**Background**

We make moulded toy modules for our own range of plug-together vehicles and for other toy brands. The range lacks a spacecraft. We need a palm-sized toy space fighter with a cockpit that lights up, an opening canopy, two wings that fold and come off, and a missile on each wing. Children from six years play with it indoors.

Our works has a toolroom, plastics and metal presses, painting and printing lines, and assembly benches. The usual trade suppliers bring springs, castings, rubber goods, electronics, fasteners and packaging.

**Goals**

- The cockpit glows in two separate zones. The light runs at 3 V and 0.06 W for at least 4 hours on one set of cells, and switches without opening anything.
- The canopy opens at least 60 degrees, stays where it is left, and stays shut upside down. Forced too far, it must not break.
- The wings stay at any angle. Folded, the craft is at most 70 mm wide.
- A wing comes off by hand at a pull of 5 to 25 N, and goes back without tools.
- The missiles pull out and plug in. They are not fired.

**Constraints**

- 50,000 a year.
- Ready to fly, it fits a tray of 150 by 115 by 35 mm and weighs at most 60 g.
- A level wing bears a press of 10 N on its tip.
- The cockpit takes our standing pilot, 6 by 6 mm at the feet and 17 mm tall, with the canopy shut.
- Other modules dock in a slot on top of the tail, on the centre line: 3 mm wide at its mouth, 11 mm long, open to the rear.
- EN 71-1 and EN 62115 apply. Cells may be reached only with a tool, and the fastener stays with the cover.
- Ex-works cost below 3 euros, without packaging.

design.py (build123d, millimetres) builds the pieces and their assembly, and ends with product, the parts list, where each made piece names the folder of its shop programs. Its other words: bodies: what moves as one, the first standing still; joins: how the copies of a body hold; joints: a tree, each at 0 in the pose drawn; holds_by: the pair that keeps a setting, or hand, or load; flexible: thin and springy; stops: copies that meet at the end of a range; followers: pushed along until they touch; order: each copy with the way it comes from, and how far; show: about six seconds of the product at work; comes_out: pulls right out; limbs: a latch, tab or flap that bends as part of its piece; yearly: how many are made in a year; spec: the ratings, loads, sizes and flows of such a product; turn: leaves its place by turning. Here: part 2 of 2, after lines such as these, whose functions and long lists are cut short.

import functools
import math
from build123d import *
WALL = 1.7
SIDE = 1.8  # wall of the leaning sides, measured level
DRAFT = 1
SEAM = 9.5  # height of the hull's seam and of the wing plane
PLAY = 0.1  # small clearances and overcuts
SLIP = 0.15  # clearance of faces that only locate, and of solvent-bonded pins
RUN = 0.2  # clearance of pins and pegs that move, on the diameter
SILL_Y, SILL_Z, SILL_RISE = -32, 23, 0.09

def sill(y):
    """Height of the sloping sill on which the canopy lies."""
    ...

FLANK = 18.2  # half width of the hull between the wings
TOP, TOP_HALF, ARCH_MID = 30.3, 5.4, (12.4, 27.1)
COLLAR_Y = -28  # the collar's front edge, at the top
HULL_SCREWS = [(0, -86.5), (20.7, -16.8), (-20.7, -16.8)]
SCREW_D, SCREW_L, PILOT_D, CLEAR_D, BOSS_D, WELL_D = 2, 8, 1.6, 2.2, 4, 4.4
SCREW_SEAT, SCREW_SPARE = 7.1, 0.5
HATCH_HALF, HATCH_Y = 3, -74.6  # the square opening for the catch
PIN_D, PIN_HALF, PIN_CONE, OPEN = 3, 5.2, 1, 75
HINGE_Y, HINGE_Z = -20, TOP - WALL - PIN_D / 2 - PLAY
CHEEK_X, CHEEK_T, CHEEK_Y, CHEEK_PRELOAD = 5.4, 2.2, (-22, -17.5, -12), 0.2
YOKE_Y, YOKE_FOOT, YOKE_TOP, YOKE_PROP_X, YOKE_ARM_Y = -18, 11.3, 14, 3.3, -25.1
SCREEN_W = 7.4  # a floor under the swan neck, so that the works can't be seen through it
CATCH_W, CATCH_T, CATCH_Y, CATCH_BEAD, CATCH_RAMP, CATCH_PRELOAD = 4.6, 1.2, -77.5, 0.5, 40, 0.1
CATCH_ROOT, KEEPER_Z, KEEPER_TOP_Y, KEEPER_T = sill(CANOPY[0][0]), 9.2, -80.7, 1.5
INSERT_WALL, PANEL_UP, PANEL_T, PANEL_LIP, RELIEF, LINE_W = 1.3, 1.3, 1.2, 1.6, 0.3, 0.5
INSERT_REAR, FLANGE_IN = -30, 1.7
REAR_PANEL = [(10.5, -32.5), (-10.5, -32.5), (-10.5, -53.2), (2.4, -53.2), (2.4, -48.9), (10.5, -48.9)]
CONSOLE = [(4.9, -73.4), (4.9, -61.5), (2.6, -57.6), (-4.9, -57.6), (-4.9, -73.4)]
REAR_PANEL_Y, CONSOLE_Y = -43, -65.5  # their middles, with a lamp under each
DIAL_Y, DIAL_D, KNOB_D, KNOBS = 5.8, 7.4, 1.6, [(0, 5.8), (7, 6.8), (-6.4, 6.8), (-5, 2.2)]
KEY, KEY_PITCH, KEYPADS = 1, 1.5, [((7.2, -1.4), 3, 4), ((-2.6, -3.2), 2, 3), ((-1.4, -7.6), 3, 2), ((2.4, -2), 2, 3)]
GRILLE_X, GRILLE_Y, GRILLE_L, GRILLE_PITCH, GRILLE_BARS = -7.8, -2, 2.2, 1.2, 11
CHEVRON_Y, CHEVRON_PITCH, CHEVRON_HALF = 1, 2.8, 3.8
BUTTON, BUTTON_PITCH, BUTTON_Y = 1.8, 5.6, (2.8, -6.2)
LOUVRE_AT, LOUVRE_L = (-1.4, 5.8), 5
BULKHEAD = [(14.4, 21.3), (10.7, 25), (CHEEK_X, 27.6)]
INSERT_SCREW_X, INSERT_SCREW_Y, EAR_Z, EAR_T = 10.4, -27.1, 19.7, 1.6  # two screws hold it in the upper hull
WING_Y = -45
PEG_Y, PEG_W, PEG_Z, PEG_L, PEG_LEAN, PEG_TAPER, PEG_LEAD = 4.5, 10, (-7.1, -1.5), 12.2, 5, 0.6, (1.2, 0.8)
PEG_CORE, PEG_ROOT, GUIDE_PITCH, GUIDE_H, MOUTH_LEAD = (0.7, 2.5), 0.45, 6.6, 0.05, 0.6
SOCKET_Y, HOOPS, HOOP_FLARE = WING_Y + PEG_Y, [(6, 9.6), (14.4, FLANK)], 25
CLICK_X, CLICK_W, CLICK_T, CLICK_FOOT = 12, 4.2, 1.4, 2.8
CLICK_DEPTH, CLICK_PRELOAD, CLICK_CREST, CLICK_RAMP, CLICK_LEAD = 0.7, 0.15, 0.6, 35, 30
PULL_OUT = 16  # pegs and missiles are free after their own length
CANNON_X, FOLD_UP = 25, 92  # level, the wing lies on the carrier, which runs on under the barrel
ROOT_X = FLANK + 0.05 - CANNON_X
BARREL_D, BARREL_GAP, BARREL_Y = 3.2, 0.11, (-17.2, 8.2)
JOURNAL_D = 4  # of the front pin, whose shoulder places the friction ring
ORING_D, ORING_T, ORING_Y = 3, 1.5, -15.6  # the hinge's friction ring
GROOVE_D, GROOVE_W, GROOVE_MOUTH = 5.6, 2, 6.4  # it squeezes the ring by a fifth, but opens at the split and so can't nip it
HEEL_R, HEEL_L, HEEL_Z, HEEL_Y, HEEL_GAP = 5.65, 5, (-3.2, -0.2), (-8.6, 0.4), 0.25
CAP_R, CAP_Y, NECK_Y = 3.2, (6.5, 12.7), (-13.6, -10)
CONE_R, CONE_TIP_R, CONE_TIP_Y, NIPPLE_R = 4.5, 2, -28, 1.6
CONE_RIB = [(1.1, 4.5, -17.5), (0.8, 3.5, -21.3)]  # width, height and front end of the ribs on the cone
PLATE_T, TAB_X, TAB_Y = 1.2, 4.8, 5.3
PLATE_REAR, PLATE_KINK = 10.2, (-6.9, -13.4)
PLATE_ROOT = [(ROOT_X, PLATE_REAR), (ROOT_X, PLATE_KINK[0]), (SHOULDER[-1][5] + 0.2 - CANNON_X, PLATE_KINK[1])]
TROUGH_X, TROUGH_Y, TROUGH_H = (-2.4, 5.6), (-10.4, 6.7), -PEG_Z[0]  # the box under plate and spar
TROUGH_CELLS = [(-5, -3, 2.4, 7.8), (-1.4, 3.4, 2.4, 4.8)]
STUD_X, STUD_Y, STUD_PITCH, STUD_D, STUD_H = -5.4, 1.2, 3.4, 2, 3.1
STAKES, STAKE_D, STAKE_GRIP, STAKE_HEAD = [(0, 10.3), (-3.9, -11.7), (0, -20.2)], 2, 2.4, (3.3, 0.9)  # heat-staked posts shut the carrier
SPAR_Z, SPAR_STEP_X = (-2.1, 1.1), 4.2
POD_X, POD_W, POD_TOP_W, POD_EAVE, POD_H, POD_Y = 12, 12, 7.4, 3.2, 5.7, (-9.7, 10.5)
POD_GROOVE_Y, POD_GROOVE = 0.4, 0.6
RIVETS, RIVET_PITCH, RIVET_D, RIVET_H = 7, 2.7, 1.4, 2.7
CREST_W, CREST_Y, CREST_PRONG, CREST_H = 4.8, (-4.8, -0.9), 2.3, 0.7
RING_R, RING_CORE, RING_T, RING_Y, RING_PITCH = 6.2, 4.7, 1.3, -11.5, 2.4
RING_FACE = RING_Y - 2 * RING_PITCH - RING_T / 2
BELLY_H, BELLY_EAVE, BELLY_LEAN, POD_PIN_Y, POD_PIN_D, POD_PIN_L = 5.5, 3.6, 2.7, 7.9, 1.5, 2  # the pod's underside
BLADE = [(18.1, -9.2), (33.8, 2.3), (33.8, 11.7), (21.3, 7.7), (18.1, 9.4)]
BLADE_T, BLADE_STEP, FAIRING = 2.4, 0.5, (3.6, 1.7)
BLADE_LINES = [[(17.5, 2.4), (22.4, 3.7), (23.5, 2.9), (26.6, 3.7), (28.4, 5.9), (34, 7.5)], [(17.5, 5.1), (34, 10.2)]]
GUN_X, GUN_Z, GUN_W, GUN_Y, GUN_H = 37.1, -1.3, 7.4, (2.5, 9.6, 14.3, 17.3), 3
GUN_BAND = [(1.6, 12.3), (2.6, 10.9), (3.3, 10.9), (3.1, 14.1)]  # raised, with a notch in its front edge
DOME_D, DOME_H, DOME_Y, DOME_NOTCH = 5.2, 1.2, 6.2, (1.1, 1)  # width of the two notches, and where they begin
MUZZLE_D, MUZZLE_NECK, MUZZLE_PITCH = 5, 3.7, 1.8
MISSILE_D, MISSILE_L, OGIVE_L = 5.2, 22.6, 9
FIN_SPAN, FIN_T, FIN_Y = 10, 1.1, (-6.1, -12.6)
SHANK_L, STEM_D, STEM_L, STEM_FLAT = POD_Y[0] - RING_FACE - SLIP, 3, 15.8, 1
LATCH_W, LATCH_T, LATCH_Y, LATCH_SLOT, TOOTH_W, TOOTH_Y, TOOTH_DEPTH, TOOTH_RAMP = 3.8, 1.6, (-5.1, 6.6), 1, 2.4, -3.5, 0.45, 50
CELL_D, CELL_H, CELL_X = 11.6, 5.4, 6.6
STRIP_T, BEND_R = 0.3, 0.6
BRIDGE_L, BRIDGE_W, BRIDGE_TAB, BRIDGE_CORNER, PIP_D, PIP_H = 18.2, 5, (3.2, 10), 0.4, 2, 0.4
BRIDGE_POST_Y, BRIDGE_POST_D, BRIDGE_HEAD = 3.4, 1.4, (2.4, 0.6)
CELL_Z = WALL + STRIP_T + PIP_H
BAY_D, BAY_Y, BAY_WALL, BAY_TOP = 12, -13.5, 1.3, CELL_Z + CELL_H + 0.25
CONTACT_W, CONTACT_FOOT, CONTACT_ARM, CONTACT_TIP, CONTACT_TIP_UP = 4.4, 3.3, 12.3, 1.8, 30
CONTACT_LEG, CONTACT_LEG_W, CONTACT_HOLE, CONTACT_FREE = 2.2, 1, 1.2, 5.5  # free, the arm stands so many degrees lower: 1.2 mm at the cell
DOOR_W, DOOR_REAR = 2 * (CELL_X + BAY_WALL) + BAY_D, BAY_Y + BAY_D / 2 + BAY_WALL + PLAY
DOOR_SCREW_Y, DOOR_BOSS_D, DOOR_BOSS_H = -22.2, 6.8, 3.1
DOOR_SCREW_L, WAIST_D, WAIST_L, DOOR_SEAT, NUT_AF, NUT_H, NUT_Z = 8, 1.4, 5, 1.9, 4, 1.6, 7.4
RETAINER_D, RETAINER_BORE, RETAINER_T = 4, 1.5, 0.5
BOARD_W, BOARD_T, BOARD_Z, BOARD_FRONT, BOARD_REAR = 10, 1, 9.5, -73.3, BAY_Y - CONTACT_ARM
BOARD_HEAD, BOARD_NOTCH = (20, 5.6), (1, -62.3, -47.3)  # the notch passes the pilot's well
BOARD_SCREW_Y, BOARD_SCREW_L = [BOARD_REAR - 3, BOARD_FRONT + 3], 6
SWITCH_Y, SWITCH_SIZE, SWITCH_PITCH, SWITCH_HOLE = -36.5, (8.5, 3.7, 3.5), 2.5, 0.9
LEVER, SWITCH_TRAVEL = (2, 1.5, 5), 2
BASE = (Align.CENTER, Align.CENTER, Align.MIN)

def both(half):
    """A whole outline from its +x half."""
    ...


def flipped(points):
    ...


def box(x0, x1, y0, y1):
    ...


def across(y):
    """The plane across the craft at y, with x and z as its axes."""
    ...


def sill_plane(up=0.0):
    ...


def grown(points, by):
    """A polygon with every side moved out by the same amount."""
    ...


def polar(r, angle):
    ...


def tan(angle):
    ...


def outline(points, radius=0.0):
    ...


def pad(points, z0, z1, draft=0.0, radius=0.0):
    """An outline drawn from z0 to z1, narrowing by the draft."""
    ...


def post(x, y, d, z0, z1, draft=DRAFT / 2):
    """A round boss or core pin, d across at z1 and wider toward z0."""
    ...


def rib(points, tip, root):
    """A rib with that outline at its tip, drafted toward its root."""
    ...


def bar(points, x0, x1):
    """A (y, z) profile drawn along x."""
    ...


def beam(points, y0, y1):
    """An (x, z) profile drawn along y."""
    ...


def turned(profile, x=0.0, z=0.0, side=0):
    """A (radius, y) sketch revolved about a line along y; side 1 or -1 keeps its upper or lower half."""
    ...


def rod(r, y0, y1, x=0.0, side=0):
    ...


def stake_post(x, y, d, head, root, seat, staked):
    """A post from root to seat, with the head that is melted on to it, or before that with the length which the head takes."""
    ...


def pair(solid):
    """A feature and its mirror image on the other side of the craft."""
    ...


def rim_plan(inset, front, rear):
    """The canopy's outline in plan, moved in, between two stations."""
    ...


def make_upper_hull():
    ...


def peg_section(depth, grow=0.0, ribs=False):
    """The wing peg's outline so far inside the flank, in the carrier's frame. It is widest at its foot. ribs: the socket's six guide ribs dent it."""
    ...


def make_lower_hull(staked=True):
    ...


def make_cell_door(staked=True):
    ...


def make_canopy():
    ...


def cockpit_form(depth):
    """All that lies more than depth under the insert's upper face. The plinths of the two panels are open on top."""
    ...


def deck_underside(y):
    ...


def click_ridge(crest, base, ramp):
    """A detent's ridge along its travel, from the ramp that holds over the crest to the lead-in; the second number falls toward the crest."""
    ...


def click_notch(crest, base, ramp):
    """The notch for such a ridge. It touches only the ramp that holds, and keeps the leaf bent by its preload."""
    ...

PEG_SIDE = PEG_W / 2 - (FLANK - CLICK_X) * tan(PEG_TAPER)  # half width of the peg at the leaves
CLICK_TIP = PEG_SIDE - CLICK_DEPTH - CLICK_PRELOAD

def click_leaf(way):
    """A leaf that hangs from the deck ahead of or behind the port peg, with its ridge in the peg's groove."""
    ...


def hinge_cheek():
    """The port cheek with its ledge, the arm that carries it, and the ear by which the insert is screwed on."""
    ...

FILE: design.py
@functools.cache
def make_cockpit_insert():
    deck, seat = deck_underside(INSERT_REAR) + INSERT_WALL / 2, EAR_Z + EAR_T
    with BuildPart() as insert:
        extrude(rim_plan(FLANGE_IN, HATCH_Y, INSERT_REAR), TOP + 1)
        add(cockpit_form(0), mode=Mode.INTERSECT)
        add(cockpit_form(INSERT_WALL), mode=Mode.SUBTRACT)
        add(pad(box(-CHEEK_X, CHEEK_X, INSERT_REAR - 2, 0), SEAM, TOP), mode=Mode.SUBTRACT)  # room for the swan neck
        add(pair(pad(box(BULKHEAD[0][0] + 0.2, FLANK, SILL_Y - 0.2, 0), SEAM, TOP)), mode=Mode.SUBTRACT)
        wall = beam([(CHEEK_X, deck), (BULKHEAD[0][0], deck), *BULKHEAD], SILL_Y, COLLAR_Y)
        add(pair(wall & pad(box(CHEEK_X, FLANK, INSERT_REAR - INSERT_WALL, INSERT_REAR), deck, TOP, DRAFT * 0.6)))  # bulkhead behind the rear panel
        add([*pair(hinge_cheek()), *pair(click_leaf(-1)), *pair(click_leaf(1))])
        add(pad(box(-SCREEN_W / 2, SCREEN_W / 2, INSERT_REAR + 0.3, YOKE_Y + 0.5), YOKE_TOP, YOKE_TOP - INSERT_WALL, DRAFT))
        for hole in (post(INSERT_SCREW_X, INSERT_SCREW_Y, BOSS_D + SLIP, seat + 1.3, seat, 8), post(INSERT_SCREW_X, INSERT_SCREW_Y, CLEAR_D, EAR_Z, seat, 0)):
            add(pair(hole), mode=Mode.SUBTRACT)  # the hull's bosses stand in these cups
    return insert.part


def panel_plate(plan, middle):
    """A panel's plate about its middle, with the lip that locates it in its window."""
    plan = [(x, y - middle) for x, y in plan]
    with BuildPart() as plate:
        add(pad(plan, 0, PANEL_T, 2, 0.6))
        add(pad(grown(plan, -PANEL_LIP), 0, -1, 5, 0.6))
        add(pad(grown(plan, -PANEL_LIP - 0.9), -1, 0, 5, 0.4), mode=Mode.SUBTRACT)
    return plate.part


def make_rear_panel():
    plan = [(x, y - REAR_PANEL_Y) for x, y in REAR_PANEL]
    with BuildPart() as panel:
        add(panel_plate(REAR_PANEL, REAR_PANEL_Y))
        with BuildSketch(Plane.XY.offset(PANEL_T)):  # border, dial, knobs, keypads and grille
            add(outline(grown(plan, -0.3), 0.3))
            add(outline(grown(plan, -0.3 - LINE_W), 0.3), mode=Mode.SUBTRACT)
            with Locations((0, DIAL_Y)):
                Circle(DIAL_D / 2)
                Circle(DIAL_D / 2 - 2 * LINE_W, mode=Mode.SUBTRACT)
            with Locations(*KNOBS):
                Circle(KNOB_D / 2)
            for place, columns, rows in KEYPADS:
                with Locations(place), GridLocations(KEY_PITCH, KEY_PITCH, columns, rows):
                    Rectangle(KEY, KEY)
            with Locations((GRILLE_X, GRILLE_Y)), GridLocations(0, GRILLE_PITCH, 1, GRILLE_BARS):
                Rectangle(GRILLE_L, LINE_W)
        extrude(amount=RELIEF)
    return panel.part


def make_console_panel():
    with BuildPart() as panel:
        add(panel_plate(CONSOLE, CONSOLE_Y))
        with BuildSketch(Plane.XY.offset(PANEL_T)):  # chevrons, buttons and louvres
            for y in (CHEVRON_Y, CHEVRON_Y - CHEVRON_PITCH):
                add(outline([(-CHEVRON_HALF, y), (0, y - 1.3), (CHEVRON_HALF, y), (CHEVRON_HALF, y - 0.9), (0, y - 2.2), (-CHEVRON_HALF, y - 0.9)]))
            with Locations(*[(0, y) for y in BUTTON_Y]), GridLocations(BUTTON_PITCH, 0, 2, 1):
                Rectangle(BUTTON, BUTTON)
            with Locations(LOUVRE_AT), GridLocations(0, GRILLE_PITCH, 1, 3):
                Rectangle(LOUVRE_L, LINE_W)
        extrude(amount=RELIEF)
    return panel.part


# ---------------------------------------------------------------- cannon carriers

def cannon_half(side):
    """Half of the cone, its neck and the rear cap, with the plate that joins them."""
    with BuildPart() as half:
        with BuildSketch(mode=Mode.PRIVATE) as cone:
            add(outline([(0, NECK_Y[1]), (CAP_R, NECK_Y[1] - 0.06), (CAP_R, NECK_Y[0] + 0.2), (CONE_R, NECK_Y[0] - 0.1), (CONE_TIP_R, CONE_TIP_Y), (0, CONE_TIP_Y - 0.1)]))
            with Locations((0, CONE_TIP_Y - 0.3)):
                Circle(NIPPLE_R)
            split(bisect_by=Plane.YZ, keep=Keep.TOP)
        add(turned(cone.sketch, side=side))
        add(turned(outline([(0, CAP_Y[0]), (CAP_R - 0.3, CAP_Y[0] + 0.06), (CAP_R, CAP_Y[0] + 0.4), (CAP_R, CAP_Y[1] - 0.5), (CAP_R - 0.4, CAP_Y[1] - 0.06), (0, CAP_Y[1])]), side=side))
        for w, high, front in CONE_RIB:
            ridge = [(1, NECK_Y[0] - 0.2), (CONE_R - 0.1, NECK_Y[0] - 0.2), (high, front + 0.4), (high - 0.5, front), (1, front)]
            add(bar([(y, r * side) for r, y in ridge], -w / 2, w / 2))
            add([pad(points, 0, side * w / 2) for points in (ridge, flipped(ridge))])
        edge = -BARREL_D / 2 - BARREL_GAP
        plate = [*PLATE_ROOT, (TAB_X, PLATE_KINK[1]), (TAB_X, NECK_Y[1] - 0.1), (edge, NECK_Y[1] - 0.1), (edge, CAP_Y[0] + 0.1), (-edge, CAP_Y[0] + 0.1),
                 (-edge, TAB_Y), (TAB_X, TAB_Y), (TAB_X, CAP_Y[1] - 0.3), (0, CAP_Y[1] - 0.3), (0, PLATE_REAR)]
        add(pad(plate, 0, PLATE_T if side > 0 else -WALL, 2))
    return half.part


def cannon_room():
    """The two journals and the groove for the friction ring."""
    rear, front, shoulder = (BARREL_D + RUN) / 2, (JOURNAL_D + RUN) / 2, ORING_Y + GROOVE_W / 2
    with BuildPart() as groove:
        with BuildSketch(across(shoulder)):
            Circle(GROOVE_D / 2)
            x, z = polar(GROOVE_D / 2, math.degrees(math.acos(GROOVE_D / GROOVE_MOUTH)))
            add(outline(both([(x, -z), (GROOVE_MOUTH / 2, 0), (x, z)])))
        extrude(amount=GROOVE_W)
    return [rod(front, ORING_Y, NECK_Y[1] + 2 * SLIP), groove.part, rod(rear + PLAY, BARREL_Y[0] - 0.5, ORING_Y), rod(rear, TAB_Y - PLAY, BARREL_Y[1] + SLIP)]


@functools.cache
def make_port_carrier_top(staked=True):
    with BuildPart() as top:
        add(cannon_half(1))
        add(cannon_room(), mode=Mode.SUBTRACT)
        with Locations((STUD_X, STUD_Y, 0)), GridLocations(0, STUD_PITCH, 1, 3):
            Cylinder(STUD_D / 2, STUD_H, align=BASE)
        fillet([e for e in top.edges().filter_by(GeomType.CIRCLE) if abs(e.center().Z - STUD_H) < 1e-3 and e.center().X < -CAP_R], STUD_D * 0.4)
        add([stake_post(x, y, STAKE_D, STAKE_HEAD, 0, -STAKE_GRIP, staked) for x, y in STAKES])
    return top.part


def carrier_base_rooms():
    """Journals, the room of spar and heel, the holes for the posts, and the cores of peg and trough."""
    floor, reach, gap = WALL - TROUGH_H, HEEL_R + HEEL_GAP, BARREL_D / 2 + BARREL_GAP
    stop = -HEEL_Z[0]
    heel = rod(reach, HEEL_Y[0] - 0.4, HEEL_Y[1] + 0.4, side=-1) & rib(box(-HEEL_L - HEEL_GAP, stop, HEEL_Y[0] - 0.3, HEEL_Y[1] + 0.3), -reach, 0)
    return [*cannon_room(), heel, rod(gap, NECK_Y[1], TAB_Y), pad(box(0, 2 * TROUGH_X[1], NECK_Y[1], TAB_Y), 0, SPAR_Z[0]),
            *[pad(box(ROOT_X - PEG_L + WALL, ROOT_X - 0.2, PEG_Y + way * PEG_CORE[0], PEG_Y + way * PEG_CORE[1]), 0, floor, DRAFT, 0.5) for way in (-1, 1)],
            *[pad(box(*cell), 0, floor, DRAFT, 0.5) for cell in TROUGH_CELLS],
            *[post(x, y, STAKE_D + SLIP, 0, -STAKE_GRIP) for x, y in STAKES],
            *[post(x, y, STAKE_D, 0, -0.3, 45) for x, y in STAKES]]


@functools.cache
def make_port_carrier_base():
    (inner, outer), (front, rear), (run, lead) = TROUGH_X, TROUGH_Y, PEG_LEAD
    tip, lean = ROOT_X - PEG_L, (PEG_Z[1] - PEG_Z[0]) * tan(PEG_LEAN)
    slant = (PLATE_ROOT[2][0] - ROOT_X) / (PLATE_KINK[1] - PLATE_KINK[0])
    with BuildPart() as base:
        add(cannon_half(-1))
        trough = [*PLATE_ROOT[:2], (ROOT_X + slant * (front - PLATE_KINK[0]), front), (TAB_X - 0.2, front), (outer, front + 1), (outer, TAB_Y - 1),
                  (TAB_X - 0.2, TAB_Y), (TAB_X - 0.2, rear), (inner, rear), (inner, PLATE_REAR)]
        add(pad(trough, 0, -TROUGH_H, DRAFT))
        add(pad(box(ROOT_X - 0.08, ROOT_X + 1, PEG_Y - PEG_W / 2 - 2, PLATE_REAR - SLIP), -TROUGH_H, 0, DRAFT * 0.6))  # shoulder
        loft([peg_section(-0.5), peg_section(PEG_L - run), peg_section(PEG_L, -lead)], ruled=True)
        loft([peg_section(-0.2, PEG_ROOT), peg_section(0.1, PEG_ROOT), peg_section(MOUTH_LEAD + 0.2, -0.05)], ruled=True)  # chamfer at the peg's root
        add(pad(box(tip, 0, -PEG_W, 2 * PEG_W), -TROUGH_H, -TROUGH_H - 1), mode=Mode.SUBTRACT)
        add(beam([(tip - 1, 0), (tip + 0.12, 0), (tip, -TROUGH_H), (tip - 1, -TROUGH_H)], -PEG_W, PEG_W), mode=Mode.SUBTRACT)  # draft on its tip
        for way in (-1, 1):  # grooves for the leaves
            groove = [(CLICK_X - CANNON_X + x, PEG_Y + way * y) for x, y in click_notch(CLICK_TIP, PEG_SIDE + 0.3, CLICK_RAMP)]
            loft([Pos(0, -way * shift, z) * outline(groove) for z, shift in zip(PEG_Z, (-0.03, lean))], ruled=True, mode=Mode.SUBTRACT)
        for x, y in STAKES:
            add(post(x, y, STAKE_D + 1.4, 0, -STAKE_GRIP))
            add(post(x, y, STAKE_HEAD[0] + 0.3, -TROUGH_H, -STAKE_GRIP), mode=Mode.SUBTRACT)
        for room in carrier_base_rooms():
            add(room, mode=Mode.SUBTRACT)
    return base.part


def make_friction_ring():
    # The O-ring has its free size here; fitted, it is stretched on the barrel and squeezed in the groove
    with BuildPart() as ring:
        Torus((ORING_D + ORING_T) / 2, ORING_T / 2)
    return ring.part


def make_starboard_carrier_top():
    return mirror(make_port_carrier_top(), Plane.YZ)


def make_starboard_carrier_base():
    return mirror(make_port_carrier_base(), Plane.YZ)


# ---------------------------------------------------------------- wings

def pod_block(y0, y1, ends, inset=0.0, high=POD_H, eave=POD_EAVE, x=POD_X):
    """A chamfered length of the pod; ends: how far its front and rear lean in at the top."""
    levels = [(0, POD_W / 2 - inset, 0, 0), (math.copysign(abs(eave) - inset * 0.45, eave), POD_W / 2 - inset - 0.1, 0.1, 0.1),
              (math.copysign(abs(high) - inset, high), POD_TOP_W / 2 - inset * 0.45, *ends)]
    with BuildPart() as block:
        loft([Pos(Z=z) * outline(box(x - half, x + half, y0 + front, y1 - rear)) for z, half, front, rear in levels], ruled=True)
    return block.part


def ringed_collar():
    with BuildSketch() as profile:
        add(outline([(0, POD_Y[0] + 0.5), (RING_CORE, POD_Y[0] + 0.5), (RING_CORE, RING_FACE + 0.06), (0, RING_FACE - 0.03)]))
        for k in range(3):
            y = RING_Y - k * RING_PITCH
            add(outline([(RING_CORE, y - RING_T / 2 + 0.06 * (k == 2)), (RING_R, y - RING_T / 2 + 0.12), (RING_R, y + RING_T / 2 - 0.12), (RING_CORE, y + RING_T / 2)]))
        fillet([v for v in profile.vertices() if v.X > RING_R - 0.01], 0.45)
    return turned(profile.sketch, POD_X, side=1)


def tip_gun():
    front, waist, rear, end = GUN_Y
    half = GUN_W / 2
    with BuildPart() as gun:
        band = both([(half, waist - 0.2), (half - 0.3, rear)])
        plug = both([(2.3, rear - 0.3), (1.7, end)])
        for plan, up, down in ((box(-half, half, front, waist), GUN_H, 2.6), (band, GUN_H - 0.8, 2), (plug, 1.7, 1.4)):
            add([pad(plan, 0, up, 3), pad(plan, 0, -down, 3)])
        add(pad(both(GUN_BAND), 1, GUN_H - 0.2))
        with BuildSketch(mode=Mode.PRIVATE) as muzzle:
            add(outline([(0, front + 0.3), (MUZZLE_NECK / 2, front + 0.3), (MUZZLE_NECK / 2, front - 2.6 * MUZZLE_PITCH + 0.1), (0, front - 2.6 * MUZZLE_PITCH)]))
            for k in range(3):
                with Locations((MUZZLE_D / 2 - 1, front - 0.35 - k * MUZZLE_PITCH)):
                    SlotOverall(2, 1.1)
        add(turned(muzzle.sketch))
        with BuildPart(mode=Mode.PRIVATE) as dome:
            with BuildSketch(Plane.XZ.shift_origin((0, 0, GUN_H)).offset(-DOME_Y)):
                with BuildLine():
                    Polyline((0, DOME_H), (0, 0), (DOME_D / 2, 0))
                    TangentArc((0, DOME_H), (DOME_D / 2, 0), tangent=(1, 0))
                make_face()
            revolve(axis=Axis((0, DOME_Y, 0), (0, 0, 1)))
            add(pair(pad(box(DOME_NOTCH[1], DOME_D, DOME_Y - DOME_NOTCH[0] / 2, DOME_Y + DOME_NOTCH[0] / 2), GUN_H, GUN_H + 2)), mode=Mode.SUBTRACT)
        add(dome.part)
    return gun.part.moved(Pos(GUN_X, 0, GUN_Z))


def shank_seat(x, side):
    """The bore for the missile's shank and stem, with a lead-in for each. The shank stops on its floor."""
    r, stem, floor = (MISSILE_D + RUN) / 2, (STEM_D + RUN) / 2, POD_Y[0] - SLIP
    return turned(outline([(0, RING_FACE - 0.1), (r + 0.5, RING_FACE - 0.1), (r, RING_FACE + 0.7), (r, floor), (stem + 0.4, floor + 0.02), (0, floor + stem + 0.4)]), x, side=side)


@functools.cache
def wing_room():
    """The hollows of tip gun and pod, and the seats of the missile's shank and stem."""
    return [pad(box(GUN_X - GUN_W / 2 + WALL, GUN_X + GUN_W / 2 - WALL, GUN_Y[0] + WALL, GUN_Y[2] - WALL), GUN_Z - GUN_H, GUN_Z + 0.9, 2, 0.6),
            shank_seat(POD_X, 1) - bar([(POD_Y[0] - PLAY, STEM_FLAT + 0.7), (POD_Y[0] + 0.5, STEM_FLAT + RUN / 2), (0, STEM_FLAT + RUN / 2), (0, POD_H), (POD_Y[0] - PLAY, POD_H)], 0, GUN_X),
            rod((STEM_D + RUN) / 2, POD_Y[0] - 0.5, POD_Y[0] + WALL + 0.5, POD_X, 1) & pad(box(0, GUN_X, -20, 0), 0, STEM_FLAT + RUN / 2),
            pod_block(POD_Y[0] + WALL, POD_Y[1] - WALL, (0.5, 0.3), SIDE)]


@functools.cache
def make_port_wing():
    inner, outer = POD_X - POD_W / 2, POD_X + POD_W / 2
    with BuildPart() as wing:
        add(rod(BARREL_D / 2, *BARREL_Y))
        chamfer(wing.edges().filter_by(GeomType.CIRCLE), 0.3)
        spar = (NECK_Y[1] + SLIP, TAB_Y - SLIP - RUN)
        add(rod(JOURNAL_D / 2, ORING_Y + ORING_T / 2, spar[0]))
        heel = [(-HEEL_L, HEEL_Z[1]), (0.05 - HEEL_L, HEEL_Z[0] + HEEL_L * tan(FOLD_UP - 90)), (0, HEEL_Z[0]), (0, HEEL_Z[1])]
        add(rod(HEEL_R, *HEEL_Y, side=-1) & beam(heel, *spar))
        add(rod(-HEEL_Z[0] - RUN, *HEEL_Y, side=-1) & beam(box(0, HEEL_R, -HEEL_R, 0), *spar))
        add(beam([(0, SPAR_Z[0]), (inner + 0.5, SPAR_Z[0]), (inner + 0.5, SPAR_Z[1] + 0.4), (SPAR_STEP_X + 0.2, SPAR_Z[1] + 0.4),
                  (SPAR_STEP_X, SPAR_Z[1] - 0.25), (SPAR_STEP_X - 0.3, SPAR_Z[1]), (0, SPAR_Z[1])], *spar))
        for side in ((inner + PLAY, inner + SIDE), (outer - SIDE, outer - PLAY)):  # the pod's sides reach down to carry spar and blade
            add(pad(box(*side, *POD_Y), 0, -BLADE_T))
        # Pod: two chamfered blocks with a groove between them, rivets along both sides and a crest on top.
        add(pod_block(POD_Y[0], POD_GROOVE_Y - 0.3, (0.8, 0.6)))
        add(pod_block(POD_GROOVE_Y + 0.3, POD_Y[1], (0.8, 0.3)))
        add(pod_block(POD_GROOVE_Y - 2, POD_GROOVE_Y + 2, (0.2, 0.2), POD_GROOVE))
        add(pad(box(inner + 0.05, outer - 0.05, POD_GROOVE_Y - 1, POD_GROOVE_Y + 1), 0, RIVET_H - 0.4, DRAFT))
        with BuildPart(mode=Mode.PRIVATE) as rivet:
            Cylinder(RIVET_D / 2, RIVET_H, align=BASE)
            fillet(rivet.edges().sort_by(Axis.Z)[-1], RIVET_D * 0.45)
        with Locations((POD_X, 0, 0)), GridLocations(POD_W - 0.1, RIVET_PITCH, 2, RIVETS):
            add(rivet.part)
        with BuildSketch(Plane.XY.offset(POD_H)):
            add(outline(box(POD_X - CREST_W / 2, POD_X + CREST_W / 2, *CREST_Y), 0.3))
            with Locations((POD_X, CREST_Y[0])), GridLocations((CREST_W - 1) / 2, 0, 3, 1):
                SlotOverall(2 * CREST_PRONG, 0.9, rotation=90)
        extrude(amount=CREST_H)
        for way in (-1, 1):
            add(post(POD_X + way * (CREST_W / 2 - 0.8), CREST_Y[1] - 0.8, 0.9, POD_H + CREST_H, POD_H + CREST_H + 0.4, 20))
        add(ringed_collar())
        # Blade: two steps toward the trailing edge and a fairing at the root.
        root = [(outer - 0.5, BLADE[0][1]), *BLADE, (outer - 0.5, BLADE[-1][1])]
        add(pad(root, -BLADE_T, 0))
        for k, line in enumerate(BLADE_LINES, 1):
            add(pad([*line, (line[-1][0], 20), (line[0][0], 20)], 0, k * BLADE_STEP) & pad(root, 0, POD_H))
        add(beam([(outer - 0.5, 0), (outer + FAIRING[0], 0), (outer - 0.5, FAIRING[1])], -20, 20) & pad(root, 0, POD_H))
        add(tip_gun())
        for room in wing_room():
            add(room, mode=Mode.SUBTRACT)
        add(post(POD_X, POD_PIN_Y, POD_PIN_D + 1.9, POD_H - 1, 0))
        add(post(POD_X, POD_PIN_Y, POD_PIN_D, 0, POD_H - WALL - 0.2), mode=Mode.SUBTRACT)
    return wing.part


def make_starboard_wing():
    return mirror(make_port_wing(), Plane.YZ)


def underside_room():
    """The tray's hollow, the missile's seats, the slot round the leaf and the rebates for the pod's sides."""
    half, (tip, root) = LATCH_W / 2, LATCH_Y
    slot = both([(half + LATCH_SLOT, tip - LATCH_SLOT), (half + LATCH_SLOT, root), (half, root), (half, tip)])
    return [pod_block(POD_Y[0] + WALL, POD_Y[1] - WALL, (BELLY_LEAN - WALL, 0.3), WALL, -BELLY_H, -BELLY_EAVE, 0),
            shank_seat(0, -1), rod((STEM_D + RUN) / 2, POD_Y[0] - 0.5, POD_Y[0] + WALL + 0.5, side=-1),
            pad(box(-half - LATCH_SLOT, half + LATCH_SLOT, tip - LATCH_SLOT, root), -BELLY_EAVE, LATCH_T - BELLY_H),
            pad(slot, -BELLY_EAVE, -BELLY_H),
            *pair(pad(box(POD_W / 2 - SIDE - SLIP, POD_W / 2 + 1, POD_Y[0] - SLIP, POD_Y[1] + 1), 0, -BLADE_T - 0.05))]


TOOTH_TIP = STEM_D / 2 - TOOTH_DEPTH - CLICK_PRELOAD  # under the missile's axis


def make_pod_underside():
    ridge = [(TOOTH_Y - y, -z) for y, z in click_ridge(TOOTH_TIP, STEM_D / 2 + SLIP, TOOTH_RAMP)]
    with BuildPart() as tray:
        add(pod_block(*POD_Y, (BELLY_LEAN, 0.4), 0, -BELLY_H, -BELLY_EAVE, 0))
        add(pad(box(-RING_CORE, RING_CORE, RING_FACE + 0.4, POD_Y[0] + 0.5), 0, -PLATE_T, 2))
        add(rod(MISSILE_D / 2 + BAY_WALL, RING_FACE + 0.5, POD_Y[0] + 0.5, side=-1))
        for room in underside_room():
            add(room, mode=Mode.SUBTRACT)
        add(bar([(ridge[0][0] + 0.1, 1 - BELLY_H), *ridge, (ridge[-1][0] - 0.03, 1 - BELLY_H)], -TOOTH_W, TOOTH_W) & pad(box(-TOOTH_W / 2, TOOTH_W / 2, *POD_Y), -BELLY_H, 0, DRAFT))
        add(post(0, POD_PIN_Y, POD_PIN_D + 0.9, 1 - BELLY_H, 0))
        add(post(0, POD_PIN_Y, POD_PIN_D, 0, POD_PIN_L, 0))
        add(post(0, POD_PIN_Y, POD_PIN_D - 0.6, POD_PIN_L, POD_PIN_L + 0.3, 45))
    return tray.part


def missile_grooves():
    # The body is cored from below, but is solid at the fins and where it leaves the collar
    cores = ((1.3, SHANK_L - 1.3), (FIN_Y[0] + 0.2, -1.3), (3.5 - MISSILE_L, FIN_Y[1] - 0.2))
    return [pad(box(-0.9, 0.9, *core), -MISSILE_D / 2 - 0.2, 0.6, 2, 0.5) for core in cores]


def make_missile():
    """Its origin lies in the collar's face; the nose points to -y."""
    r = MISSILE_D / 2
    with BuildPart() as missile:
        with BuildSketch():
            with BuildLine():
                Polyline((0, STEM_L), (STEM_D / 2 - 0.3, STEM_L), (STEM_D / 2, STEM_L - 0.3), (STEM_D / 2, SHANK_L), (r - 0.3, SHANK_L - 0.02), (r, SHANK_L - 0.4), (r, OGIVE_L - MISSILE_L))
                Spline((r, OGIVE_L - MISSILE_L), (r * 0.72, 2.4 - MISSILE_L), (0, -MISSILE_L), tangents=[(0, -1), (-1, 0)], tangent_scalars=[1, 1])
                Line((0, -MISSILE_L), (0, STEM_L))
            make_face()
        revolve(axis=Axis.Y)
        fin = both([(FIN_SPAN / 2, FIN_Y[0]), (FIN_SPAN / 2, FIN_Y[0] - 0.5), (r - 0.1, FIN_Y[1])])
        add(pad(fin, -FIN_T / 2, FIN_T / 2))
        add(bar([(y, x) for x, y in fin], -FIN_T / 2, FIN_T / 2))
        add(pad(box(-r, r, SHANK_L, STEM_L + 1), STEM_FLAT, r), mode=Mode.SUBTRACT)  # flat that sets the fins upright
        add(bar([(TOOTH_Y - RING_FACE - y, -z) for y, z in click_notch(TOOTH_TIP, STEM_D / 2 + PLAY, TOOTH_RAMP)], -r, r), mode=Mode.SUBTRACT)
        add(missile_grooves(), mode=Mode.SUBTRACT)
    return missile.part


# ---------------------------------------------------------------- electrics

def contact_path():
    """The middle of a contact's strip in y and z: leg, foot, arm and tip, as it sits on a full-size cell."""
    z, drop = STRIP_T / 2, BOARD_Z - STRIP_T - CELL_Z - CELL_H + 0.03
    tip = polar(CONTACT_TIP, CONTACT_TIP_UP)
    return [(-CONTACT_FOOT, STRIP_T + CONTACT_LEG), (-CONTACT_FOOT, z), (0, z), (CONTACT_ARM, z - drop), (CONTACT_ARM + tip[0], z - drop + tip[1])]


def make_contact():
    """Its foot lies under the board, and its two legs are soldered through it."""
    between = CONTACT_W / 2 - CONTACT_LEG_W
    with BuildPart() as contact:
        with BuildSketch(Plane.YZ):
            with BuildLine():
                FilletPolyline(*contact_path(), radius=BEND_R + STRIP_T / 2)
            trace(line_width=STRIP_T)
        extrude(amount=CONTACT_W / 2, both=True)
        add(pad(box(-between, between, -CONTACT_FOOT - 1, 2 * BEND_R - CONTACT_FOOT), -1, CONTACT_LEG + 1), mode=Mode.SUBTRACT)
    return contact.part


def bridge_outline():
    (x, y), (u, v) = (BRIDGE_L / 2, BRIDGE_W / 2), (size / 2 for size in BRIDGE_TAB)
    return both([(u, -v), (u, -y), (x, -y), (x, y), (u, y), (u, v)])


def make_cell_bridge():
    """Its two pips lift the cells, so that it can't touch the rim of the one that lies minus down."""
    with BuildPart() as bridge:
        add(pad(bridge_outline(), 0, STRIP_T, radius=BRIDGE_CORNER))
        add(pair(post(CELL_X, 0, PIP_D, STRIP_T, STRIP_T + PIP_H, 45)))
        add(pair(post(CELL_X, 0, PIP_D, 0, PIP_H, 45)), mode=Mode.SUBTRACT)
        with GridLocations(0, 2 * BRIDGE_POST_Y, 1, 2):
            Cylinder((BRIDGE_POST_D + SLIP) / 2, STRIP_T, align=BASE, mode=Mode.SUBTRACT)
    return bridge.part

def board_outline():
    half, head, neck = BOARD_W / 2, BOARD_HEAD[0] / 2, BOARD_REAR - BOARD_HEAD[1]
    x, front, rear = BOARD_NOTCH
    side = [(half, BOARD_FRONT), (half, neck), (head, neck), (head, BOARD_REAR)]
    return outline([side[0], (half, front), (x, front), (x, rear), (half, rear), *side[1:], *flipped(side)], 1)


def contact_holes(way):
    return [(way * CELL_X + k * (CONTACT_W - CONTACT_LEG_W) / 2, BOARD_REAR - CONTACT_FOOT) for k in (-1, 1)]


def make_lamp_board():
    holes = [*[((0, y), CLEAR_D) for y in BOARD_SCREW_Y], *[((0, SWITCH_Y + k * SWITCH_PITCH), SWITCH_HOLE) for k in (-1, 0, 1)],
             *[(place, CONTACT_HOLE) for way in (-1, 1) for place in contact_holes(way)]]
    with BuildPart() as board:
        extrude(board_outline(), BOARD_T, dir=(0, 0, 1))
        for place, d in holes:
            with Locations(place):
                Cylinder(d / 2, BOARD_T, align=BASE, mode=Mode.SUBTRACT)
    return board.part


def make_switch_body():
    length, width, height = SWITCH_SIZE
    with BuildPart() as body:
        Box(length - 0.4, width - 0.4, height, align=BASE)
        with Locations((0, 0, 0.8)):
            Box(length, width, height - 0.8, align=BASE)  # steel frame
        with Locations((0, 0, height)):
            Box(LEVER[0] + SWITCH_TRAVEL + 0.2, LEVER[1] + 0.2, 2, mode=Mode.SUBTRACT)
        with Locations((0, 0, -1.2)), GridLocations(SWITCH_PITCH, 0, 3, 1):
            Box(0.6, 0.4, 4)
    return body.part


def make_switch_lever():
    with BuildPart() as lever:
        with Locations((-SWITCH_TRAVEL / 2, 0, SWITCH_SIZE[2] - 0.95)):
            Box(LEVER[0], LEVER[1], LEVER[2] + 0.95, align=BASE)
    return lever.part


def make_cell():
    """IEC LR44, with its plus face on z = 0."""
    with BuildPart() as cell:
        Cylinder(CELL_D / 2, CELL_H - 0.5, align=BASE)
        fillet(cell.edges().filter_by(GeomType.CIRCLE), 0.4)
        Cylinder(4.4, CELL_H, align=BASE)
    return cell.part


def pan_screw(head_d, head_h, length, point):
    with BuildPart() as screw:
        Cylinder(head_d / 2, head_h, align=BASE)
        fillet(screw.edges().sort_by(Axis.Z)[-1], 0.75)
        add(post(0, 0, SCREW_D, 0, point - length, 0))
        with Locations((0, 0, -length)):
            Cone(max(SCREW_D / 2 - point, 0.2), SCREW_D / 2, point, align=BASE)
        with Locations((0, 0, head_h)), PolarLocations(0, 2, angular_range=180):
            Box(2, 0.5, 1.8, mode=Mode.SUBTRACT)  # cross recess
    return screw.part


def make_hull_screw():
    return pan_screw(3.8, 1.66, SCREW_L, 1.6)


def make_board_screw():
    return pan_screw(3.8, 1.66, BOARD_SCREW_L, 1.6)


def make_door_screw():
    with BuildPart() as screw:
        add(pan_screw(4, 1.6, DOOR_SCREW_L, 0.25))
        add(post(0, 0, SCREW_D + 1, 0, -WAIST_L, 0) - post(0, 0, WAIST_D, 0, -WAIST_L, 0), mode=Mode.SUBTRACT)
    return screw.part


def make_retaining_washer():
    with BuildPart() as washer:
        with BuildSketch():
            Circle(RETAINER_D / 2)
            Circle(RETAINER_BORE / 2, mode=Mode.SUBTRACT)
        extrude(amount=RETAINER_T)
    return washer.part


def make_door_nut():
    with BuildPart() as nut:
        with BuildSketch():
            RegularPolygon(NUT_AF / 2, 6, major_radius=False)
            Circle(SCREW_D / 2, mode=Mode.SUBTRACT)
        extrude(amount=NUT_H)
    return nut.part


PORT, STARBOARD = Location((CANNON_X, WING_Y, SEAM)), Location((-CANNON_X, WING_Y, SEAM))
PODS = [(way * (CANNON_X + POD_X), WING_Y, SEAM) for way in (1, -1)]
SWITCH_PLACE = Location(Plane((0, SWITCH_Y, BOARD_Z), x_dir=(0, 1, 0), z_dir=(0, 0, -1)))


def panel_place(y):
    return Location(sill_plane(PANEL_UP - PANEL_T).shift_origin((0, y, sill(y) + PANEL_UP - PANEL_T)))


if __name__ == "__main__":
    missile, underside, screw, cell = make_missile(), make_pod_underside(), make_hull_screw(), make_cell()
    ring, contact, board_screw = make_friction_ring(), make_contact(), make_board_screw()
    assembly = Compound(children=[
        Location() * make_lower_hull(),  # Lower hull-1
        Location() * make_upper_hull(),  # Upper hull-1
        Location() * make_canopy(),  # Canopy-1
        Location() * make_cockpit_insert(),  # Cockpit insert-1
        panel_place(REAR_PANEL_Y) * make_rear_panel(),  # Rear panel-1
        panel_place(CONSOLE_Y) * make_console_panel(),  # Console panel-1
        PORT * make_port_carrier_top(),  # Port carrier top-1
        PORT * make_port_carrier_base(),  # Port carrier base-1
        PORT * make_port_wing(),  # Port wing-1
        STARBOARD * make_starboard_carrier_top(),  # Starboard carrier top-1
        STARBOARD * make_starboard_carrier_base(),  # Starboard carrier base-1
        STARBOARD * make_starboard_wing(),  # Starboard wing-1
        *[place * Location((0, ORING_Y, 0), (90, 0, 0)) * ring for place in (PORT, STARBOARD)],  # Friction ring
        *[Location(at) * underside for at in PODS],  # Pod underside
        *[Location((x, y + RING_FACE, z)) * missile for x, y, z in PODS],  # Missile
        *[Location((x, y, SCREW_SEAT), (180, 0, 0)) * screw for x, y in HULL_SCREWS],  # Hull screw
        Location() * make_cell_door(),  # Cell door-1
        Location((0, DOOR_SCREW_Y, DOOR_SEAT), (180, 0, 0)) * make_door_screw(),  # Door screw-1
        Location((0, DOOR_SCREW_Y, DOOR_BOSS_H)) * make_retaining_washer(),  # Retaining washer-1
        Location((0, DOOR_SCREW_Y, NUT_Z)) * make_door_nut(),  # Door nut-1
        Location((0, BAY_Y, WALL)) * make_cell_bridge(),  # Cell bridge-1
        *[Location((way * CELL_X, BOARD_REAR, BOARD_Z - STRIP_T)) * contact for way in (1, -1)],  # Contact
        Location((CELL_X, BAY_Y, CELL_Z + CELL_H), (180, 0, 0)) * cell,  # Cell-1
        Location((-CELL_X, BAY_Y, CELL_Z)) * cell,  # Cell-2
        Location((0, 0, BOARD_Z)) * make_lamp_board(),  # Lamp board-1
        *[Location((0, y, BOARD_Z + BOARD_T)) * board_screw for y in BOARD_SCREW_Y],  # Board screw
        *[Location((way * INSERT_SCREW_X, INSERT_SCREW_Y, EAR_Z), (180, 0, 0)) * board_screw for way in (1, -1)],  # Insert screw
        SWITCH_PLACE * make_switch_body(),  # Switch body-1
        SWITCH_PLACE * make_switch_lever(),  # Switch lever-1
    ])

BLUE, SILVER, DARK, GLOW = "#2f6b90 plastic", "#8c9ea8 plastic", "#4a4a4c plastic", "#f2e63c translucent plastic"
SWITCH = "slide switch SPDT, 8.5 x 3.7, 2 mm travel, lever 5"


def moulded(name, finish, material="ABS", **more):
    return {name: {"folder": name.lower().replace(" ", "_"), "material": material, "finish": finish, **more}}


def wing_steps(side, k):
    return {"group": f"{side.lower()} wing", "steps": [
        {"put": [f"{side} wing-1"]},
        {"put": [f"Pod underside-{k}"], "from": [0, 0, -1], "travel": 12},
        {"put": [f"Friction ring-{k}"], "from": [0, -1, 0], "travel": 6},
        {"put": [f"{side} carrier base-1"], "from": [0, 0, -1], "travel": 14},
        {"put": [f"{side} carrier top-1"], "from": [0, 0, 1], "travel": 14},
        {"put": [f"Missile-{k}"], "from": [0, -1, 0], "travel": 20}]}


def click_limb(name, way, side):
    """One of the four leaves that hold the pegs; side: -1 ahead of the peg, 1 behind it."""
    x, y = way * CLICK_X, SOCKET_Y + side * (PEG_SIDE + SLIP)
    root, reach = deck_underside(y) - 0.2, CLICK_T + 0.2
    return {"name": name, "of": "Cockpit insert-1", "box": [[x - CLICK_W * 0.6, y - reach, CLICK_FOOT - 1], [x + CLICK_W * 0.6, y + reach, root]],
            "at": [x, y + side * CLICK_T / 4, root], "axis": [side, 0, 0], "range": [0, 3.5]}


def cheek_limb(side, way):
    return {"name": f"{side.lower()} cheek", "of": "Cockpit insert-1",
            "box": [[min(way * 3, way * 8), CHEEK_Y[0] - 0.5, YOKE_TOP + PLAY], [max(way * 3, way * 8), CHEEK_Y[2] + 0.5, HINGE_Z + 1]],
            "at": [way * (CHEEK_X + CHEEK_T / 2), HINGE_Y, YOKE_TOP + PLAY], "axis": [0, way, 0], "range": [0, 5]}


def latch_limb(side, k):
    x, y, z = PODS[k - 1]
    return {"name": f"{side.lower()} latch", "of": f"Pod underside-{k}",
            "box": [[-LATCH_W / 2 - 0.3, LATCH_Y[0] - 0.3, -BELLY_H - 1], [LATCH_W / 2 + 0.3, LATCH_Y[1] - PLAY, 0]],
            "at": [x, y + LATCH_Y[1] - PLAY, z + LATCH_T / 2 - BELLY_H], "axis": [1, 0, 0], "range": [0, 4]}


SIDES = [("Port", 1, 1), ("Starboard", -1, 2)]
CLICKS = [(f"{side.lower()} {end} click", side, way, at) for side, way, _ in SIDES for end, at in (("front", -1), ("rear", 1))]
product = {
    "name": "Multimac space fighter toy",
    "yearly": 50000,
    "pieces": {
        **moulded("Lower hull", BLUE, set=True),
        **moulded("Upper hull", BLUE),
        **moulded("Cell door", BLUE, set=True),
        **moulded("Canopy", "clear yellow #d6e000 plastic", "PC"),
        **moulded("Cockpit insert", DARK), **moulded("Rear panel", GLOW), **moulded("Console panel", GLOW),
        **moulded("Port carrier top", DARK, set=True), **moulded("Port carrier base", DARK), **moulded("Port wing", SILVER),
        **moulded("Starboard carrier top", DARK, set=True), **moulded("Starboard carrier base", DARK), **moulded("Starboard wing", SILVER),
        **moulded("Pod underside", DARK),
        **moulded("Missile", SILVER),
        "Contact": {"folder": "contact", "material": "phosphor bronze", "finish": "nickel", "flexible": True},
        "Cell bridge": {"folder": "cell_bridge", "material": "brass C260", "finish": "nickel"},
        "Lamp board": {"folder": "lamp_board", "material": "FR4", "finish": "green plastic"},
        "Switch body": {"bought": SWITCH, "material": "zinc steel", "finish": "zinc steel", "grams": 0.24},
        "Switch lever": {"bought": SWITCH, "material": "pom", "finish": "black plastic", "grams": 0.04},
        "Cell": {"bought": "alkaline button cell LR44, 1.5 V, 0.11 Ah", "material": "steel", "finish": "nickel", "grams": 2},
        "Friction ring": {"bought": "ORING 3x1.5", "material": "rubber EPDM"},
        "Hull screw": {"bought": "TAPPING 2x8"},
        "Board screw": {"bought": "TAPPING 2x6"},
        "Insert screw": {"bought": "TAPPING 2x6"},
        "Door screw": {"bought": "captive pan head screw M2x8, cross recess, waist 1.4 x 5", "material": "zinc steel", "finish": "zinc steel", "grams": 0.25,
                       "threads": [{"male": True, "d": SCREW_D, "pitch": 0.4, "from": [0, 0, -WAIST_L], "to": [0, 0, -DOOR_SCREW_L]}]},
        # The washer is pushed over the thread and springs back on the waist.
        "Retaining washer": {"bought": "nylon push-on retaining washer for M2, 4 x 0.5", "material": "PA6", "finish": "white plastic", "grams": 0.01, "flexible": True},
        "Door nut": {"bought": "ISO4032 M2"},
    },
    "bodies": {
        "hull": ["Lower hull-1", "Upper hull-1"],
        "canopy": ["Canopy-1"],
        **{f"{side.lower()} carrier": [f"{side} carrier top-1", f"{side} carrier base-1", f"Friction ring-{k}"] for side, _, k in SIDES},
        **{f"{side.lower()} wing": [f"{side} wing-1", f"Pod underside-{k}"] for side, _, k in SIDES},
        **{f"{side.lower()} missile": [f"Missile-{k}"] for side, _, k in SIDES},
        "lever": ["Switch lever-1"],
    },
    "joins": [
        *[[f"{side} carrier top-1", f"{side} carrier base-1", "stake"] for side, _, _ in SIDES],
        # The glue is solvent cement. It dries before the missiles and the canopy are fitted.
        *[[f"Pod underside-{k}", f"{side} wing-1", "glue"] for side, _, k in SIDES],
        *[[copy, "Cockpit insert-1", "glue"] for copy in ("Rear panel-1", "Console panel-1")],
        ["Lower hull-1", "Door nut-1", "stake"],
        ["Cell door-1", "Cell bridge-1", "stake"],
        *[[copy, "Lamp board-1", "solder"] for copy in ("Contact-1", "Contact-2", "Switch body-1")],
    ],
    "joints": [
        {"name": "canopy", "type": "hinge", "on": "hull", "moves": "canopy", "at": [0, HINGE_Y, HINGE_Z], "axis": [-1, 0, 0], "range": [0, OPEN],
         "holds_by": ["port cheek", "Canopy-1"]},
        *[{"name": f"{side.lower()} plug", "type": "slide", "on": "hull", "moves": f"{side.lower()} carrier", "at": [way * FLANK, SOCKET_Y, SEAM + sum(PEG_Z) / 2],
           "axis": [way, 0, 0], "range": [0, PULL_OUT], "comes_out": True, "holds_by": [f"{side.lower()} front click", f"{side} carrier base-1"]} for side, way, _ in SIDES],
        *[{"name": f"{side.lower()} fold", "type": "hinge", "on": f"{side.lower()} carrier", "moves": f"{side.lower()} wing", "at": [way * CANNON_X, WING_Y, SEAM],
           "axis": [0, -way, 0], "range": [0, FOLD_UP], "holds_by": [f"Friction ring-{k}", f"{side} wing-1"]} for side, way, k in SIDES],
        *[{"name": f"{side.lower()} draw", "type": "slide", "on": f"{side.lower()} wing", "moves": f"{side.lower()} missile", "at": [x, y + RING_FACE, z],
           "axis": [0, -1, 0], "range": [0, PULL_OUT + 2], "comes_out": True, "holds_by": [f"{side.lower()} latch", f"Missile-{k}"]} for (side, _, k), (x, y, z) in zip(SIDES, PODS)],
        {"name": "switch", "type": "slide", "on": "hull", "moves": "lever", "at": [0, SWITCH_Y, BOARD_Z - SWITCH_SIZE[2] / 2], "axis": [0, 1, 0], "range": [0, SWITCH_TRAVEL]},
    ],
    "limbs": [
        {"name": "catch", "of": "Canopy-1", "box": [[-CATCH_W, CATCH_Y - 1, KEEPER_Z - 3], [CATCH_W, CATCH_Y + 2, CATCH_ROOT - 0.35]],
         "at": [0, CATCH_Y + CATCH_T / 2, CATCH_ROOT - 0.35], "axis": [1, 0, 0], "range": [0, 5.5]},
        *[cheek_limb(side, way) for side, way, _ in SIDES],
        *[click_limb(name, way, at) for name, _, way, at in CLICKS],
        *[latch_limb(side, k) for side, _, k in SIDES],
    ],
    "followers": [
        {"joint": "catch", "between": ["catch", "Upper hull-1"], "toward": -1},
        *[{"joint": f"{side.lower()} cheek", "between": [f"{side.lower()} cheek", "Canopy-1"], "toward": -1} for side, _, _ in SIDES],
        *[{"joint": name, "between": [name, f"{side} carrier base-1"], "toward": -1} for name, side, _, _ in CLICKS],
        *[{"joint": f"{side.lower()} latch", "between": [f"{side.lower()} latch", f"Missile-{k}"], "toward": -1} for side, _, k in SIDES],
    ],
    "stops": [
        {"joint": "canopy", "at": 0, "between": ["Canopy-1", "Upper hull-1"]},
        {"joint": "canopy", "at": OPEN, "between": ["Canopy-1", "Upper hull-1"]},
        *[{"joint": f"{side.lower()} plug", "at": 0, "between": [f"{side} carrier base-1", "Lower hull-1"]} for side, _, _ in SIDES],
        *[{"joint": f"{side.lower()} fold", "at": at, "between": [f"{side} wing-1", f"{side} carrier base-1"]} for side, _, _ in SIDES for at in (0, FOLD_UP)],
        *[{"joint": f"{side.lower()} draw", "at": 0, "between": [f"Missile-{k}", f"{side} wing-1"]} for side, _, k in SIDES],
    ],
    # One rail: 3 V from two LR44 cells, 20 mA. Plus of the port cell, its contact (J1), the slide switch, two branches of 100 ohms and
    # a yellow LED, the other contact (J2), minus of the starboard cell; the bridge on the door links the cells. There is no cable.
    "order": [
        {"put": ["Lower hull-1"]},
        {"put": ["Door nut-1"], "from": [0, 0, 1], "travel": 20},
        {"group": "lamps", "steps": [
            {"put": ["Lamp board-1"]},
            {"put": ["Switch body-1", "Switch lever-1"], "from": [0, 0, -1], "travel": 8},
            {"put": ["Contact-1", "Contact-2"], "from": [0, 0, -1], "travel": 8}]},
        {"put": ["@lamps"], "from": [0, 0, 1], "travel": 22},
        {"put": ["Board screw-1", "Board screw-2"], "from": [0, 0, 1], "travel": 20},
        {"group": "cockpit", "steps": [
            {"put": ["Cockpit insert-1"]},
            {"put": ["Rear panel-1", "Console panel-1"], "from": [0, 0, 1], "travel": 10}]},
        {"group": "top", "steps": [
            {"put": ["Upper hull-1"]},
            {"put": ["Canopy-1"], "turn": {"at": [0, HINGE_Y - 2.2, HINGE_Z], "axis": [-1, 0, 0], "angle": 80}, "path": [[0, -10, 0], [0, 0, 20]]},
            {"put": ["@cockpit"], "from": [0, 0, -1], "travel": 30},
            {"put": ["Insert screw-1", "Insert screw-2"], "from": [0, 0, -1], "travel": 20}]},
        {"put": ["@top"], "from": [0, 0, 1], "travel": 25},
        {"put": ["Hull screw-1", "Hull screw-2", "Hull screw-3"], "from": [0, 0, -1], "travel": 16},
        *[step for side, way, k in SIDES for step in (wing_steps(side, k), {"put": [f"@{side.lower()} wing"], "from": [way, 0, 0], "travel": 22})],
        {"put": ["Cell-1", "Cell-2"], "from": [0, 0, -1], "travel": 12},
        {"group": "door", "steps": [{"put": ["Cell door-1"]}, {"put": ["Cell bridge-1"], "from": [0, 0, 1], "travel": 6}]},
        {"put": ["Retaining washer-1"], "from": [0, 0, -1], "travel": 8},
        {"put": ["@door"], "turn": {"at": [0, DOOR_REAR, WALL], "axis": [1, 0, 0], "angle": 15}, "path": [[0, -2.4, -0.7], [0, 0, -8]]},
        {"put": ["Door screw-1"], "from": [0, 0, -1], "travel": 12},
    ],
    "show": [
        {"move": {"switch": SWITCH_TRAVEL}, "seconds": 0.3},
        {"move": {"port fold": FOLD_UP, "starboard fold": FOLD_UP}, "seconds": 0.9},
        {"move": {"canopy": OPEN}, "seconds": 0.9},
        {"move": {"switch": 0}, "seconds": 0.3},
        {"light": True, "seconds": 0.6},
        {"move": {"canopy": 0}, "seconds": 0.9},
        {"move": {"port fold": 0, "starboard fold": 0}, "seconds": 0.9},
        {"move": {"port draw": PULL_OUT + 2, "starboard draw": PULL_OUT + 2}, "seconds": 0.4},
        {"move": {"port draw": 0, "starboard draw": 0}, "seconds": 0.4},
        {"move": {"port plug": PULL_OUT, "starboard plug": PULL_OUT}, "seconds": 0.5},
        {"move": {"port plug": 0, "starboard plug": 0}, "seconds": 0.5},
    ],
    "spec": {"grams": 50, "volts": 3, "watts": 0.06, "run_hours": 4},
}
